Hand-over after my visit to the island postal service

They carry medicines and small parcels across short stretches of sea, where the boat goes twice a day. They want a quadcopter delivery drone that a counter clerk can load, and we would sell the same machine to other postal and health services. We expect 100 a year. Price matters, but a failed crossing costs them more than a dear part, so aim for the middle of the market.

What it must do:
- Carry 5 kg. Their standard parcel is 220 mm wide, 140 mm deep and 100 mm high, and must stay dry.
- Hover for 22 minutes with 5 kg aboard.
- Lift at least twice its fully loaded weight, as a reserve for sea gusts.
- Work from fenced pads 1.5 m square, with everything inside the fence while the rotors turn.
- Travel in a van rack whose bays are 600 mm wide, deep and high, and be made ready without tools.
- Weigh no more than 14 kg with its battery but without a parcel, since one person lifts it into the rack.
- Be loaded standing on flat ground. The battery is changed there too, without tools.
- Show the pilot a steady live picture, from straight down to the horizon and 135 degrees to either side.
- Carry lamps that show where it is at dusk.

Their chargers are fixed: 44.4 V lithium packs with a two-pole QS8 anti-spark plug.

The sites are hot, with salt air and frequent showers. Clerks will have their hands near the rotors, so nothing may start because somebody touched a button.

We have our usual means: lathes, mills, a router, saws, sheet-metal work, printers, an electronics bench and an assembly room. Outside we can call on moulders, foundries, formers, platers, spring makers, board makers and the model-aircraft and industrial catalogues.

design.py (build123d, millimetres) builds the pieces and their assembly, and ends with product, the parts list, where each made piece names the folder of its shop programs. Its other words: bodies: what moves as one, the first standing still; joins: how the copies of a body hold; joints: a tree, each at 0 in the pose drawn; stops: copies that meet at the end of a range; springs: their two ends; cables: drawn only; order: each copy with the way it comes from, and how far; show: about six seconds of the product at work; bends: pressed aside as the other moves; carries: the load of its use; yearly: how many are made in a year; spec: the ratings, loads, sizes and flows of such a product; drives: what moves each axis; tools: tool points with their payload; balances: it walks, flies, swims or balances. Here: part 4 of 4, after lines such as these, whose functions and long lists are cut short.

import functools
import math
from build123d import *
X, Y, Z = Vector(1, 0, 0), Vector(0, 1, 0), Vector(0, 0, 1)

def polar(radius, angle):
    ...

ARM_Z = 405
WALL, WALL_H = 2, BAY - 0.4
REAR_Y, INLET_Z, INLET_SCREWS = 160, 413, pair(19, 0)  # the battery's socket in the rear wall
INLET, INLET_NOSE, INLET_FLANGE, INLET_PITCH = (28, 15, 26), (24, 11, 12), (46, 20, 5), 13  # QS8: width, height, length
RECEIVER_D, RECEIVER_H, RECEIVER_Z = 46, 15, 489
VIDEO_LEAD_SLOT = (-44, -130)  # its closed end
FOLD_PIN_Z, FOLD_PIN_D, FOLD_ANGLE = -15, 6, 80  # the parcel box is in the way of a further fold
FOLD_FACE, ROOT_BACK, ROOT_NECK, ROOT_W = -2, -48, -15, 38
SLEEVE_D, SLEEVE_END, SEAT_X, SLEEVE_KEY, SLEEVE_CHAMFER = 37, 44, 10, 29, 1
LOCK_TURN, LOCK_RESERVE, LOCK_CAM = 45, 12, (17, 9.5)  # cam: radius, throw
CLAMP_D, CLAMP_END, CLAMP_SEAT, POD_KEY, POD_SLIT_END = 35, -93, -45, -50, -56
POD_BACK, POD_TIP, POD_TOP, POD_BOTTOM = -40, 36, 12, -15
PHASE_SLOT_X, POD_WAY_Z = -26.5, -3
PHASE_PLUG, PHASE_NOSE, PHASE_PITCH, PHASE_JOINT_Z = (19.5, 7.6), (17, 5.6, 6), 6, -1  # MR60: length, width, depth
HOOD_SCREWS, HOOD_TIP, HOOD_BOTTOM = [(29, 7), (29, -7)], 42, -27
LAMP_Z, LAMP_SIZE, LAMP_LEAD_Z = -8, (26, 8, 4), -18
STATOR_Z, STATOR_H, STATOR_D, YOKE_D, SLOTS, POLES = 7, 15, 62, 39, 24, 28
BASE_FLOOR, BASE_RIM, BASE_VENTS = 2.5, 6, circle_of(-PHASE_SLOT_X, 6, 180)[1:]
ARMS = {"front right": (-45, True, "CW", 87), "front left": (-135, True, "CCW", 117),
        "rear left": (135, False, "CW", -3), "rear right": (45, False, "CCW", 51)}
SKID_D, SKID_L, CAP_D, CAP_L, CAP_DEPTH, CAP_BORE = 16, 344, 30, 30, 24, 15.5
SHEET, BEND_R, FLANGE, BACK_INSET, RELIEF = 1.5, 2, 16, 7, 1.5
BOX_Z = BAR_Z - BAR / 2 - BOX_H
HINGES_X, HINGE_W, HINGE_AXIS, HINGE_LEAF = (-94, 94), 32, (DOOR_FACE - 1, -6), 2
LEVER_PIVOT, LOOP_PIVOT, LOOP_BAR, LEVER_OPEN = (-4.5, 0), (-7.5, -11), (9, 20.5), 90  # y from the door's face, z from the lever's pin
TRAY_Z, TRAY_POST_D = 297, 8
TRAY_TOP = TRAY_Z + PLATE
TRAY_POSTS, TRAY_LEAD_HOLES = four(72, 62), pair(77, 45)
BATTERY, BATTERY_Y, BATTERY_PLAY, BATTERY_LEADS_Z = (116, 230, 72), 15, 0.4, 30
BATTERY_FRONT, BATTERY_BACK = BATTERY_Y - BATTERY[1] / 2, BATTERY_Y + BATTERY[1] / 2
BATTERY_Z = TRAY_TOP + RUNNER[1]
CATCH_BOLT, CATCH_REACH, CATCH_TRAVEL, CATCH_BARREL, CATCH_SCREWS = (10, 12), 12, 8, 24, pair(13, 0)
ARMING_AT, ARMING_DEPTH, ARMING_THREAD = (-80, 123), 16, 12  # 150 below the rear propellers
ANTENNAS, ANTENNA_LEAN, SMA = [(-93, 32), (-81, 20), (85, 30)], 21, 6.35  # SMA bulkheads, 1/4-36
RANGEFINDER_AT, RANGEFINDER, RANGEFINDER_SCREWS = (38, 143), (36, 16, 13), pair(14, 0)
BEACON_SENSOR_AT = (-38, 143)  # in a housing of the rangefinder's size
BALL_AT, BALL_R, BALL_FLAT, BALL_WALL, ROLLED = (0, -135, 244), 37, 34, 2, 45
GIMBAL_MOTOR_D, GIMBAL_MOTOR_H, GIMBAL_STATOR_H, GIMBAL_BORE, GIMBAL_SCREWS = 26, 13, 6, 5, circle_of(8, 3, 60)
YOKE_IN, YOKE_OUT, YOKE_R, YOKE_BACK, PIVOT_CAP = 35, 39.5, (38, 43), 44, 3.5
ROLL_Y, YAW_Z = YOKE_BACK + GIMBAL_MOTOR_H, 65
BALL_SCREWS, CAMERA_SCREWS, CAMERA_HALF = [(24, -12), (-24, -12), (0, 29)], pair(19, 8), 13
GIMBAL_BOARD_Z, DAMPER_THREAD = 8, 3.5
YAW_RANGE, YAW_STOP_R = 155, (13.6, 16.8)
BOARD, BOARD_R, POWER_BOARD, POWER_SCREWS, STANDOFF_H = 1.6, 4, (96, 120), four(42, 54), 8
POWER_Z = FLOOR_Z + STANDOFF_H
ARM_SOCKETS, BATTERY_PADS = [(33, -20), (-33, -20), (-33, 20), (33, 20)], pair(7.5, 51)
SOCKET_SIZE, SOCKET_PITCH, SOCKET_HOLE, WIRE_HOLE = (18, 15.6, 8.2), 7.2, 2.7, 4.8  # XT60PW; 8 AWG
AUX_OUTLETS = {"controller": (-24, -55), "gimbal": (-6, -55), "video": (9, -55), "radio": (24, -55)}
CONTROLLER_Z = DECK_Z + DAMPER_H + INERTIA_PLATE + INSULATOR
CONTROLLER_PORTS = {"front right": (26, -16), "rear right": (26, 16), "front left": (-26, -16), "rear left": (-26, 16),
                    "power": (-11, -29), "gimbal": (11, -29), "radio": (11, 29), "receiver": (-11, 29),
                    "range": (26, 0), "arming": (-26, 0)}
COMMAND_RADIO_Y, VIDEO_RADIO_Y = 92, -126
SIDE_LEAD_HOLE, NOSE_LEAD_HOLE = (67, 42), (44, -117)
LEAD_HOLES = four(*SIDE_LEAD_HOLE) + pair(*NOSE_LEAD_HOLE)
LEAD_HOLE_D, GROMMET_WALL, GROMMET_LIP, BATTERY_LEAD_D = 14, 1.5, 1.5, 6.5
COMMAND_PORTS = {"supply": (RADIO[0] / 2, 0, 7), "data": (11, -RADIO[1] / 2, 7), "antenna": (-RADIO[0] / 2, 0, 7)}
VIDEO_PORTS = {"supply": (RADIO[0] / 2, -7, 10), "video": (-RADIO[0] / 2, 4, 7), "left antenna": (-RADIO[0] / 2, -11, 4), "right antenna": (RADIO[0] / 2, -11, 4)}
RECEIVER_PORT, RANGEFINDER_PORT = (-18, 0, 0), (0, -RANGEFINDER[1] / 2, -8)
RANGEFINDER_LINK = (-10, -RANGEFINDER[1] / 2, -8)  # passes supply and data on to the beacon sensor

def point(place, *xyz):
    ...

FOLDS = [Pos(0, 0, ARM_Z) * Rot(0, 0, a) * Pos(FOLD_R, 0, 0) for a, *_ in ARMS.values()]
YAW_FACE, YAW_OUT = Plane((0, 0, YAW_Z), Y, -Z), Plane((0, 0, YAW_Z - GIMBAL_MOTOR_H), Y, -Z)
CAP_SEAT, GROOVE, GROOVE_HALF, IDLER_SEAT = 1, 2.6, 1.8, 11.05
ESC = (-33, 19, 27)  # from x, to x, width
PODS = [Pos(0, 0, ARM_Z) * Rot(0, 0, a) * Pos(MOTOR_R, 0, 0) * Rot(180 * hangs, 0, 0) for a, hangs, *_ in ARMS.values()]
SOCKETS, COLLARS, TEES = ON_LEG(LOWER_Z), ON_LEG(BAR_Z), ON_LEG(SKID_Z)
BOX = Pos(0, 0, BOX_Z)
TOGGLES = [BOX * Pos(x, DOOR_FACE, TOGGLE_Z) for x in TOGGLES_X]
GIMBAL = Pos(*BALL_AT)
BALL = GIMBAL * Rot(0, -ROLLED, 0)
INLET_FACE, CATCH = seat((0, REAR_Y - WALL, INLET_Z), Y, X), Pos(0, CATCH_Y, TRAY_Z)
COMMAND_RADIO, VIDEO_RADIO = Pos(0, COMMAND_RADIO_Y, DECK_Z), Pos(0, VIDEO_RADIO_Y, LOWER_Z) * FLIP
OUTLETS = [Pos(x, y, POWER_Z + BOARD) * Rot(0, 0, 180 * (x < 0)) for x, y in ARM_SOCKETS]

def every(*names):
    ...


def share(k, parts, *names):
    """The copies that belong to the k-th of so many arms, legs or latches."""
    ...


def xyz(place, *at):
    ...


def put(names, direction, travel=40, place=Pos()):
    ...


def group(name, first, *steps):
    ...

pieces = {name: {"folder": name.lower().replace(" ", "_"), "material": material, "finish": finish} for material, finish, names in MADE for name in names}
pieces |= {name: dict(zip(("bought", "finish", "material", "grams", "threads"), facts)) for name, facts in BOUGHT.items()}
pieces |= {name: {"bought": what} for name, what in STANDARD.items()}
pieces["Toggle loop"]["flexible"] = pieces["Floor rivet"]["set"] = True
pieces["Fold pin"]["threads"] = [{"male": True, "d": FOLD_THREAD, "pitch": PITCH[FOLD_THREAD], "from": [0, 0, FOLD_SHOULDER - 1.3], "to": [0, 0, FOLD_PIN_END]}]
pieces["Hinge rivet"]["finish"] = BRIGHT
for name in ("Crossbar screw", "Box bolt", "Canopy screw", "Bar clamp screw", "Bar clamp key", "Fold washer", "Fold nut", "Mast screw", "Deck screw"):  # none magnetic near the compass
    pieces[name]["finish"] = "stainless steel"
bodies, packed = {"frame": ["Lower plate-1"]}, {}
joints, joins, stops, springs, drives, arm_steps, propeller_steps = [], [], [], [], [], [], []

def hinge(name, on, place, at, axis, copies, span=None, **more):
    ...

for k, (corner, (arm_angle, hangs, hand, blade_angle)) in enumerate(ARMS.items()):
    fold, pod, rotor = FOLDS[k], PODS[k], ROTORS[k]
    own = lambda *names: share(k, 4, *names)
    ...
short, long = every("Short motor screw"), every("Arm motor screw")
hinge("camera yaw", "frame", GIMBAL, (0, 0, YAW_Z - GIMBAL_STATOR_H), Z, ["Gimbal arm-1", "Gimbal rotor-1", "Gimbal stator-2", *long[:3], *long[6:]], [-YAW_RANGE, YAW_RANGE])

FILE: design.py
stops += [{"joint": "camera yaw", "at": at, "between": ["Gimbal arm-1", "Gimbal base-1"]} for at in (-YAW_RANGE, YAW_RANGE)]
hinge("camera roll", "camera yaw", GIMBAL, (0, ROLL_Y - GIMBAL_STATOR_H, 0), Y,
      ["Yoke-1", "Gimbal rotor-2", "Gimbal stator-3", *long[3:6], *every("Motor cap", "Motor cap screw", "Idler cap", "Idler cap screw", "Yoke insert", "Idler inner ring")], [0, 2 * ROLLED])
hinge("camera pitch", "camera roll", BALL, (0, 0, 0), -X,
      ["Gimbal rotor-3", *short[3:], *every("Ball motor half", "Ball idler half", "Camera module", "Ball half screw", "Camera screw", "Lens bezel", "Camera window",
                                           "Idler outer ring")], [-10, 120])
drives += [{"joint": f"camera {axis}", "by": [f"Gimbal stator-{n}", f"Gimbal rotor-{n}"], "rated": 0.03, "peak": 0.05, "speed": 90, "brake": False}
           for n, axis in enumerate(("yaw", "roll", "pitch"), 1)]
joins += [["Idler outer ring-1", "Ball idler half-1", "glue"], ["Lens bezel-1", "Ball motor half-1", "glue"], ["Lens bezel-1", "Ball idler half-1", "glue"],
          ["Camera window-1", "Lens bezel-1", "glue"]]

# Door and its two toggle latches. A lever is thrown to unhook its loop and laid back; the door is listed after the loops alone
LOOP_SLACK, UNHOOKED, LOOP_SWING = 62, 60, 203  # just above the keeper with the lever open; swung clear; against the door
hinge("door", "frame", BOX, (0, *HINGE_AXIS), X, every("Door", "Door rim", "Door gasket", "Hinge leaf", "Hinge rivet", "Toggle base", "Toggle rivet"), [0, 90],
      after={"left loop": UNHOOKED, "right loop": UNHOOKED}, holds_by=["Toggle loop-1", "Toggle keeper-1"])
stops.append({"joint": "door", "at": 90, "between": ["Hinge leaf-1", "Hinge base-1"]})
for n, side in enumerate(("left", "right"), 1):
    hinge(f"{side} lever", "door", TOGGLES[n - 1], (0, *LEVER_PIVOT), -X, [f"Toggle lever-{n}"], [0, LEVER_OPEN], after={f"{side} loop": LEVER_OPEN + UNHOOKED},
          holds_by=[f"Toggle loop-{n}", f"Toggle keeper-{n}"])
    hinge(f"{side} loop", f"{side} lever", TOGGLES[n - 1], (0, *LOOP_PIVOT), X, [f"Toggle loop-{n}"], [0, LOOP_SWING], holds_by=[f"Toggle loop-{n}", f"Toggle keeper-{n}"])
joins += [["Door rim-1", "Door-1", "glue"], ["Door gasket-1", "Door-1", "glue"], ["Canopy gasket-1", "Upper plate-1", "glue"], ["Backing bar-1", "Box roof-1", "glue"]]
joins += [[clinched, "Backing bar-1", "press"] for clinched in every("Box nut")]
joins += [[brass, f"{boss_of}-1", "press"] for boss_of in ("Nose", "Yoke") for brass in every(f"{boss_of} insert")]  # melted in
joins += [["Receiver seal-1", "Receiver-1", "glue"]]
frame_grommets, tray_grommets = every("Grommet")[:len(LEAD_HOLES)], every("Grommet")[len(LEAD_HOLES):]
joins += [[rubber, "Lower plate-1", "snap"] for rubber in frame_grommets] + [[rubber, "Tray-1", "snap"] for rubber in tray_grommets]

# Battery: it lies between the cradle's end stop and the catch, and the straps hold it down
bodies["battery catch"] = ["Catch bolt-1"]
joints.append({"name": "battery catch", "type": "slide", "on": "frame", "moves": "battery catch", "at": xyz(CATCH, 0, 0, 0), "axis": [0, 0, -1],
               "range": [0, CATCH_TRAVEL], "holds_by": ["Catch bolt-1", "Battery catch-1"]})
stops += [{"joint": "battery catch", "at": at, "between": ["Catch bolt-1", "Battery catch-1"]} for at in (0, CATCH_TRAVEL)]
joins += [["Battery plug-1", "Battery socket-1", "press"]]
joins += [[strap, held, "tie"] for strap in every("Battery strap") for held in ("Battery-1", "Tray-1")]  # shut by hook and loop

# Landing gear
for n in (1, 2):
    joins += [[f"{clamp}-{n}", f"Leg-{n}", "clamp"] for clamp in ("Leg socket", "Bar clamp", "Tee")] + [[f"Skid-{n}", f"Tee-{n}", "glue"]]
    joins += [[cap, f"Skid-{n}", "press"] for cap in share(n - 1, 2, "Skid cap")]


def foot(k):
    own, tee = lambda *names: share(k, 2, *names), TEES[k]
    return [group(f"foot {k + 1}", own("Tee"), put(own("Skid"), Y, SKID_L, tee), put(own("Skid key"), -X, 15, tee),
                  put(own("Skid cap")[0], Y, 30, tee), put(own("Skid cap")[1], -Y, 30, tee)),
            put(own("Bar clamp key")[:2], Y, 15, tee), put(own("Bar clamp key")[2:], -Y, 15, tee),
            put(f"@foot {k + 1}", -Z, 40, tee), put(own("Tee clamp screw", "Socket clamp screw", "Bar clamp screw"), Y, 25, tee)]


rivets, damper_screws = every("Box rivet"), every("Damper screw")
order = [
    {"put": ["Lower plate-1"]}, put(frame_grommets, Z, 10),
    put(every("Arm root", "Frame spacer", "Standoff"), Z), put(every("Lower root screw", "Lower spacer screw", "Standoff screw"), -Z, 15),
    put(every("Leg socket", "Tray post", "Video radio"), -Z), put(every("Socket screw") + every("Tray screw")[:4] + every("Radio screw")[4:], Z, 15),
    put("Rear wall-1", Z, 60),
    group("power board", "Power board-1", put(every("Arm socket"), Z, 10)), put("@power board", Z), put(every("Power board screw"), Z, 15),
    put("Battery socket-1", Z), put(every("Battery socket screw"), Y, 15),  # it comes down with the board, on its leads
    *arm_steps,
    *[put(f"Arm plug-{k + 1}", X, 12, OUTLETS[k]) for k in range(4)],
    put(every("Side wall"), Z, 60),
    group("receiver", "Receiver-1", {"put": ["Receiver seal-1"], "in_place": "wound"}, put(every("Receiver mast"), -Z), put("Receiver deck-1", -Z), put(every("Mast screw"), -Z)),
    group("upper deck", "Upper plate-1", put(every("Canopy post", "Command radio", "Canopy gasket", "Controller damper"), Z),
          put(every("Post screw") + every("Radio screw")[:4] + damper_screws[:4], -Z, 15), put("Inertia plate-1", Z), put("Controller insulator-1", Z),
          put("Flight controller-1", Z), put(every("Controller screw"), Z, 15), put("@receiver", Z), put(every("Deck screw"), Z, 15)),
    put("@upper deck", Z), put(every("Upper root screw", "Upper spacer screw"), Z, 15),

    group("ball", "Ball motor half-1", put(["Gimbal stator-3", "Gimbal rotor-3"], X, 20, BALL), put(short[3:], -X, 30, BALL), put("Camera module-1", -X, 40, BALL),
          put(every("Camera screw"), -X, 30, BALL), put("Ball idler half-1", -X, 40, BALL), put(every("Ball half screw"), -X, 40, BALL),
          put(["Idler outer ring-1", "Idler inner ring-1"], -X, 10, BALL), put("Camera window-1", -Z, 10, BALL), put("Lens bezel-1", -Z, 10, BALL)),
    group("camera", "Gimbal arm-1", put(["Gimbal stator-1", "Gimbal rotor-1"], Z, 20), put(long[:3], -Z, 20),
          group("yoke", "Yoke-1", put(every("Yoke insert"), -X, 10, BALL), put(["Gimbal stator-2", "Gimbal rotor-2"], Y, 20), put(long[3:6], -Y, 20), put("@ball", -Y, 80),
                put("Motor cap-1", X, 10, BALL), put(every("Motor cap screw"), X, 15, BALL), put("Idler cap-1", -X, 15, BALL), put(every("Idler cap screw"), -X, 15, BALL)),
          put("@yoke", -Y, 110), put(long[6:], Y, 15)),
    group("gimbal", "Gimbal base-1", put("@camera", -Z, 30),
          put(short[:3], Z, 25), put("Gimbal board-1", Z, 20), put("Gimbal lid-1", Z, 20), put(every("Gimbal lid screw"), Z, 25)),
    group("tray", "Tray-1", put(tray_grommets, Z, 10), put(every("Battery cradle", "Damper", "Arming button"), Z, 25),
          put(every("Cradle screw", "Button nut") + damper_screws[4:], -Z, 20), put(every("Battery catch", "Catch bolt"), -Z, 20),
          put(every("Rangefinder", "Beacon sensor", "Video antenna", "Command antenna", "Leaning antenna"), -Z, 15), put(every("Rangefinder screw", "Catch screw", "Antenna nut"), Z, 15),
          put("@gimbal", -Y, 110), put(every("Gimbal base screw"), Z, 25)),
    put("@tray", -Z, 50), put(every("Tray screw")[4:], -Z, 15),
    group("nose", "Nose-1", put(every("Nose insert"), Z, 10)), put("@nose", -Y, 80), put(every("Nose screw"), Z, 60),

    group("door", "Door-1", put("Door rim-1", -Y, 10), put("Door gasket-1", Y, 10), put(every("Hinge leaf", "Hinge base"), -Z, 45), put(every("Hinge rivet"), -Y, 10),
          put(every("Toggle base", "Toggle lever", "Toggle loop"), -Y, 30), put(every("Toggle rivet"), Y, 10)),
    group("roof", "Box roof-1", group("backing", "Backing bar-1", put(every("Box nut"), -Z, 10)), put("@backing", -Z, 20)),
    group("box", "Box shell-1", put("@door", -Y, 60), put(every("Floor rivet"), Z, 10), put("@roof", Y, 180), put("Box back-1", Y, 25),
          put(rivets[:5], X, 10), put(rivets[5:10], -X, 10), put(rivets[10:12], -Z, 10), put(every("Toggle keeper"), Z, 15), put(rivets[12:], Z, 10),
          put("Crossbar-1", Z, 20), put(every("Bar sleeve"), Z, 25), put(every("Box bolt"), Z, 40)),
    put("Leg-1", -Z, 45, TEES[0]), put("Bar clamp-1", -Z, 180, TEES[0]), put("@box", -X, 30), put("Bar clamp-2", -X, 35), put("Leg-2", -Z, 400, TEES[1]),
    put(every("Crossbar screw"), -Y, 15), *foot(0), *foot(1),
    put("Canopy-1", Z, 80), put(every("Canopy screw"), Z, 15),
    *propeller_steps,
    {**put("Battery-1", Y, 280), "aside": {"Catch bolt-1": [0, 0, -CATCH_TRAVEL]}}, {"put": every("Battery strap"), "in_place": "tied"}, put("Battery plug-1", Y, 16),
]

# Supply rails
#   44.4 V, 48 A in hover with 5 kg and 165 A peak: battery, its 8 AWG leads and anti-spark plug (pulling it stops everything), socket in the rear wall,
#     8 AWG pair, shunts on the power board
#   four 100 V converters of 1 A on the power board, each behind its own fuse: 12 V for the command radio, 12 V for the video radio,
#     12 V for the gimbal controller, 5 V for the flight controller, which makes its own 3.3 V and 4 V each for receiver and rangefinder, limited to 0.3 A
# What drives or reads each part, and by which cable
#   rotor motors: 60 A controller in the pod, set to hold a phase to 41 A and the rotor to 5,400 rpm, where it draws 41 A from a sagging battery;
#     MR60 plug and 14 AWG tails to the winding; a 12 AWG pair from an XT60 socket and a throttle and telemetry lead run in the arm
#   lamps: lamp output of the same controller
#   gimbal motors and their encoders, camera: gimbal controller, leads through the hollow shafts; video lead to the video radio
#   receiver and compass, rangefinder, command radio, gimbal controller: a port each on the flight controller
#   beacon sensor: fed and read through the rangefinder's second port
#   arming button: read by the processor, which lights it and turns the throttle buffer on or off at a long press on the ground. The buffer is off
#     at each power-up and stays on in flight; rotors are started and stopped by radio only, and the radio's stop turns the buffer off.
#     For 30 s after a press the radio's start is blocked
# A multi-core or screened cable, with its return inside, is drawn as one lead
cables = []


def lead(diameter, colour, *corners):
    """A cable through corners (body, point) or points on the frame, each rounded to three diameters or to a radius of its own."""
    corners = [c if isinstance(tuple(c)[0], str) else ("frame", c) for c in corners]
    spots = [Vector(c[1]) for c in corners]
    ways = [(b - a).normalized() for a, b in zip(spots, spots[1:])]
    stations = [(corners[0][0], spots[0], ways[0])]
    for (body, _, *radius), spot, before, after in zip(corners[1:], spots[1:], ways, ways[1:]):
        run = (radius[0] if radius else 3.2 * diameter) * math.tan(math.radians(before.get_angle(after) / 2))
        stations += [(body, spot - before * run, before), (body, spot + after * run, after)] if run > 0.5 else [(body, spot, after)]
    stations.append((corners[-1][0], spots[-1], ways[-1]))
    cables.append({"d": diameter, "finish": f"{colour} rubber", "through": [[body, [round(v, 2) for v in spot], [round(v, 4) for v in to]] for body, spot, to in stations]})


def twin(diameter, colours, *corners):
    """Two leads side by side."""
    for colour, side in zip(colours, (0.55, -0.55)):
        shift = Vector(1, 1, 1).normalized() * side * diameter
        lead(diameter, colour, *[(c[0], Vector(c[1]) + shift, *c[2:]) if isinstance(tuple(c)[0], str) else Vector(c) + shift for c in corners])


SUPPLY, SUPPLY_AND_DATA = ("red", "black"), ("black", "grey")
POWER_TOP, PORT_TOP, OVER_PORTS, UNDER_DECK = POWER_Z + BOARD, CONTROLLER_Z + BOARD + 4, 458, 418
port = lambda name: [(*CONTROLLER_PORTS[name], PORT_TOP), (*CONTROLLER_PORTS[name], OVER_PORTS)]
outlet = lambda name, z: [(*AUX_OUTLETS[name], POWER_TOP + 4), (*AUX_OUTLETS[name], z)]

inlet_back, plug_back, pack_leads_z = REAR_Y - WALL - INLET[2], REAR_Y - WALL + INLET[2], BATTERY_Z + BATTERY_LEADS_Z
for (x, y), colour in zip(BATTERY_PADS, SUPPLY):  # side by side, so that their fields cancel at the compass
    close, pole = math.copysign(BATTERY_LEAD_D / 2 + 0.1, x), math.copysign(INLET_PITCH / 2, x)
    lead(BATTERY_LEAD_D, colour, (x, y, POWER_TOP), (x, y, INLET_Z), (close, y + 28, INLET_Z), (close, inlet_back - 22, INLET_Z),
         (pole, inlet_back - 5, INLET_Z), (pole, inlet_back, INLET_Z))
    lead(BATTERY_LEAD_D, colour, (pole, BATTERY_BACK + 6, pack_leads_z), (pole, plug_back + 30, pack_leads_z), (pole, plug_back + 30, INLET_Z), (pole, plug_back, INLET_Z))

for k, corner in enumerate(ARMS):
    fold, pod, arm = FOLDS[k], PODS[k], f"{corner} arm"
    sx, sy = (math.copysign(1, v) for v in ARM_SOCKETS[k])
    flip = -1 if ARMS[corner][1] else 1

    def along_arm(y, z, end_y, diameter):
        return [point(fold, FOLD_PIN_Z - 55, y, z), point(fold, ROOT_NECK - 10, y, z), (arm, point(fold, SEAT_X + 15, y, z)),
                (arm, point(pod, CLAMP_END, flip * y, flip * z)), (arm, point(pod, CLAMP_SEAT - 6, flip * y, POD_WAY_Z + flip * z)),
                (arm, point(pod, POD_BACK, flip * y, POD_WAY_Z + flip * z)), (arm, point(pod, ESC[0] + 1, end_y, POD_BOTTOM + 4 + BOARD + diameter / 2))]

    for pin, colour in ((SOCKET_PITCH / 2, "red"), (-SOCKET_PITCH / 2, "black")):  # the S before the root is the slack for the fold
        x, y, z = point(OUTLETS[k], SOCKET_SIZE[0] + 10, pin, SOCKET_SIZE[2] / 2)
        outer = sy * (ARM_SOCKETS[k][1] - y) * 0.7
        lead(4.2, colour, (x, y, z), (sx * (90 + outer), y, z), (sx * (90 + outer), sy * (44 + outer), ARM_Z - 3), *along_arm(-sx * sy * outer, -1, -flip * sx * sy * outer * 1.6, 4.2))
    x, y = CONTROLLER_PORTS[corner]
    lead(2.5, "grey", *port(corner), (sx * 52, y, OVER_PORTS), (sx * 52, y, ARM_Z + 4), (sx * 52, sy * 52, ARM_Z + 4), *along_arm(0, 3, 0, 2.5)[1:])
    for y, colour in ((-PHASE_PITCH, "red"), (0, "yellow"), (PHASE_PITCH, "black")):
        lead(3.5, colour, (arm, point(pod, PHASE_SLOT_X, y, POD_TOP + BASE_FLOOR - 4)), (arm, point(pod, PHASE_SLOT_X, y, POD_TOP + STATOR_Z - 2.3)))
    twin(1, SUPPLY, (arm, point(pod, ESC[1] + 1.2, 0, POD_BOTTOM + 5)), (arm, point(pod, ESC[1] + 1.2, 0, LAMP_LEAD_Z)), (arm, point(pod, HOOD_TIP - LAMP_SIZE[2], 0, LAMP_LEAD_Z)))

front_x, (side_x, side_y) = NOSE_LEAD_HOLE[0], SIDE_LEAD_HOLE
command = {name: point(COMMAND_RADIO, *at) for name, at in COMMAND_PORTS.items()}
video = {name: point(VIDEO_RADIO, *at) for name, at in VIDEO_PORTS.items()}
command_z, gimbal_z, under_tray = command["supply"].Z, BALL_AT[2] + YAW_Z + 13, TRAY_Z + RANGEFINDER_PORT[2]
lead(2.5, "red", *outlet("controller", UNDER_DECK - 4), (-11, -80, UNDER_DECK - 4), (-11, -80, OVER_PORTS), *port("power")[::-1])
lead(2.5, "red", *outlet("radio", 410), (42, -34, 410), (42, 50, 410), (42, 50, command_z), (42, COMMAND_RADIO_Y, command_z), command["supply"])
lead(2.5, "red", *outlet("video", 410), (front_x, video["supply"].Y, 410), (front_x, video["supply"].Y, video["supply"].Z), video["supply"])
lead(4, "black", *outlet("gimbal", UNDER_DECK), (side_x, -side_y, UNDER_DECK), (side_x, -side_y, 345), (81, -side_y, 318), (81, -100, 318), (66, BALL_AT[1], 310),
     (42, BALL_AT[1], gimbal_z), (20, BALL_AT[1], gimbal_z))
lead(2, "black", *port("gimbal"), (11, -74, OVER_PORTS), (11, -74, 422), (-side_x, -side_y, 422), (-side_x, -side_y, 335), (-80, -side_y, 312), (-80, -110, 312), (-68, -138, 282),
     (-48, BALL_AT[1] - 3, 290), (-46, BALL_AT[1] - 3, gimbal_z), (-20, BALL_AT[1] - 3, gimbal_z))
slot_x, slot_y = VIDEO_LEAD_SLOT  # the loop lets the camera slide out of the tray before it is unplugged
lead(2.5, "black", (-20, slot_y, gimbal_z), (-50, slot_y, gimbal_z), (-50, slot_y, 302), (-76, slot_y, 302), (-76, slot_y, 327), (slot_x, slot_y, 327),
     (slot_x, slot_y, video["video"].Z), video["video"])
twin(1.6, SUPPLY_AND_DATA, *port("receiver"), (*RECEIVER_PORT[:2], OVER_PORTS), (*RECEIVER_PORT[:2], RECEIVER_Z))
lead(2, "grey", *port("radio"), (command["data"].X, 64, OVER_PORTS), (command["data"].X, 64, command_z), command["data"])


def through_tray(name, k):
    """From a port of the flight controller, down through the grommets of the lower plate and the tray."""
    x, y = TRAY_LEAD_HOLES[k]
    side = math.copysign(1, x)
    return [*port(name), (side * 64, 0, OVER_PORTS), (side * (side_x - 2), side_y + 2.5, 440), (side * (side_x - 2), side_y + 2.5, 360), (x, y, 316), (x, y, under_tray)]


range_x, range_y = RANGEFINDER_AT[0], RANGEFINDER_AT[1] + RANGEFINDER_PORT[1]
twin(1.6, SUPPLY_AND_DATA, *through_tray("range", 0), (range_x, range_y - 18, under_tray), (range_x, range_y, under_tray))
link_x, beacon_x = range_x + RANGEFINDER_LINK[0], BEACON_SENSOR_AT[0]
twin(1.6, SUPPLY_AND_DATA, (link_x, range_y, under_tray), (link_x, range_y - 18, under_tray), (beacon_x, range_y - 18, under_tray), (beacon_x, range_y, under_tray))
twin(1.2, SUPPLY_AND_DATA, *through_tray("arming", 1), (*ARMING_AT, TRAY_TOP - ARMING_DEPTH - 6),
     (*ARMING_AT, TRAY_TOP - ARMING_DEPTH))
to_antenna = lambda k, x, y: [(x, y, 320), (*ANTENNAS[k], 320), (*ANTENNAS[k], TRAY_Z + 8)]
lead(2, "black", command["antenna"], (3 - side_x, COMMAND_RADIO_Y, command_z), (3 - side_x, side_y - 1, command_z), *to_antenna(1, 3 - side_x, side_y - 1))
for k, s, jack in ((0, -1, video["left antenna"]), (2, 1, video["right antenna"])):
    lead(2, "black", jack, (s * front_x, jack.Y, jack.Z), (s * front_x, jack.Y, 424), (s * (side_x + 1), side_y - 2, 424), *to_antenna(k, s * (side_x + 1), side_y - 2))

board_z, neck_z, back_y, yoke_r = YAW_Z + GIMBAL_BOARD_Z, YAW_OUT.origin.Z - 5.7, ROLL_Y + GROOVE / 2, YOKE_R[0] + GROOVE / 2
twin(0.7, SUPPLY_AND_DATA, point(GIMBAL, 3.1, 0, board_z), point(GIMBAL, 3.1, 0, YAW_Z))
for across, reach in ((-1, 6), (1, 13), (0, 15)):  # phases and encoder of the roll and the pitch motor; supply and video of the camera
    on_arm = lambda y, z, *r: ("camera yaw", point(GIMBAL, across, y, z), *r)
    on_yoke = lambda x, y: ("camera roll", point(BALL, x, y, -across))
    route = [point(GIMBAL, across, 0, board_z), point(GIMBAL, across, 0, YAW_Z - 2), on_arm(0, neck_z), on_arm(back_y, neck_z, 26 + GROOVE / 2), on_arm(back_y, 0), on_arm(ROLL_Y - 4, 0),
             on_yoke(0, yoke_r), *[on_yoke(*polar(yoke_r + 0.3, angle)) for angle in (72, 56, 40, 24)], on_yoke(YOKE_IN + GROOVE / 2, 0), on_yoke(YOKE_IN - 4, 0),
             ("camera pitch", point(BALL, YOKE_IN - 15, 0, 0)), ("camera pitch", point(BALL, CAMERA_HALF, 0, 0))]
    twin(0.7, SUPPLY_AND_DATA, *route[:reach])


all_four = lambda joint, degrees: {f"{corner} {joint}": degrees for corner in ARMS}
toggles = lambda lever, loop: {f"{side} {joint}": degrees for side in ("left", "right") for joint, degrees in (("lever", lever), ("loop", loop))}
product = {
    "name": "Postal delivery quadcopter",
    "yearly": 100,
    "pieces": pieces,
    "bodies": bodies,
    "joins": joins,
    "joints": joints,
    "stops": stops,
    "springs": springs,
    "bends": [[f"Toggle loop-{n}", f"Toggle keeper-{n}"] for n in (1, 2)],
    "drives": drives,
    "tools": [{"on": "Box shell-1", "at": [0, 0, BOX_Z + SHEET], "payload_kg": 5}],
    "balances": True,
    "cables": cables,
    "order": order,
    "carries": [{"on": ["Box shell-1"], "newtons": 50}],
    "show": [
        {"move": all_four("lock", LOCK_TURN), "seconds": 0.2},
        {"move": packed, "seconds": 0.3},
        {"move": all_four("arm", FOLD_ANGLE), "seconds": 0.6},
        {"move": all_four("arm", 0), "seconds": 0.6},
        {"move": {joint: 0 for joint in packed if not joint.endswith("lock")}, "seconds": 0.3},
        {"move": all_four("lock", 0), "seconds": 0.2},
        {"move": toggles(LEVER_OPEN, LOOP_SLACK), "seconds": 0.2},
        {"move": toggles(LEVER_OPEN, LEVER_OPEN + UNHOOKED), "seconds": 0.1},
        {"move": toggles(0, UNHOOKED), "seconds": 0.1},
        {"move": {"door": 90}, "seconds": 0.6},
        {"move": {"door": 0}, "seconds": 0.6},
        {"move": toggles(LEVER_OPEN, LEVER_OPEN + UNHOOKED), "seconds": 0.1},
        {"move": toggles(LEVER_OPEN, LOOP_SLACK), "seconds": 0.1},
        {"move": toggles(0, 0), "seconds": 0.2},
        {"move": {"camera roll": ROLLED, "camera pitch": 90, **all_four("rotor", 360)}, "seconds": 0.8},
        {"move": {"camera yaw": 80, **all_four("rotor", 1440)}, "seconds": 1, "steady": True},
        {"move": {"camera yaw": -80, "camera pitch": 45, **all_four("rotor", 3240)}, "seconds": 1.4, "steady": True},
    ],
    "spec": {"grams": 12600,
             "volts": 44.4, "watts": 2120, "run_hours": 0.37,  # hovering with 5 kg, on four fifths of the charge
             "loads": [{"on": "Propeller hub-3", "newtons": 95, "way": [0, 0, 1]}]},
}
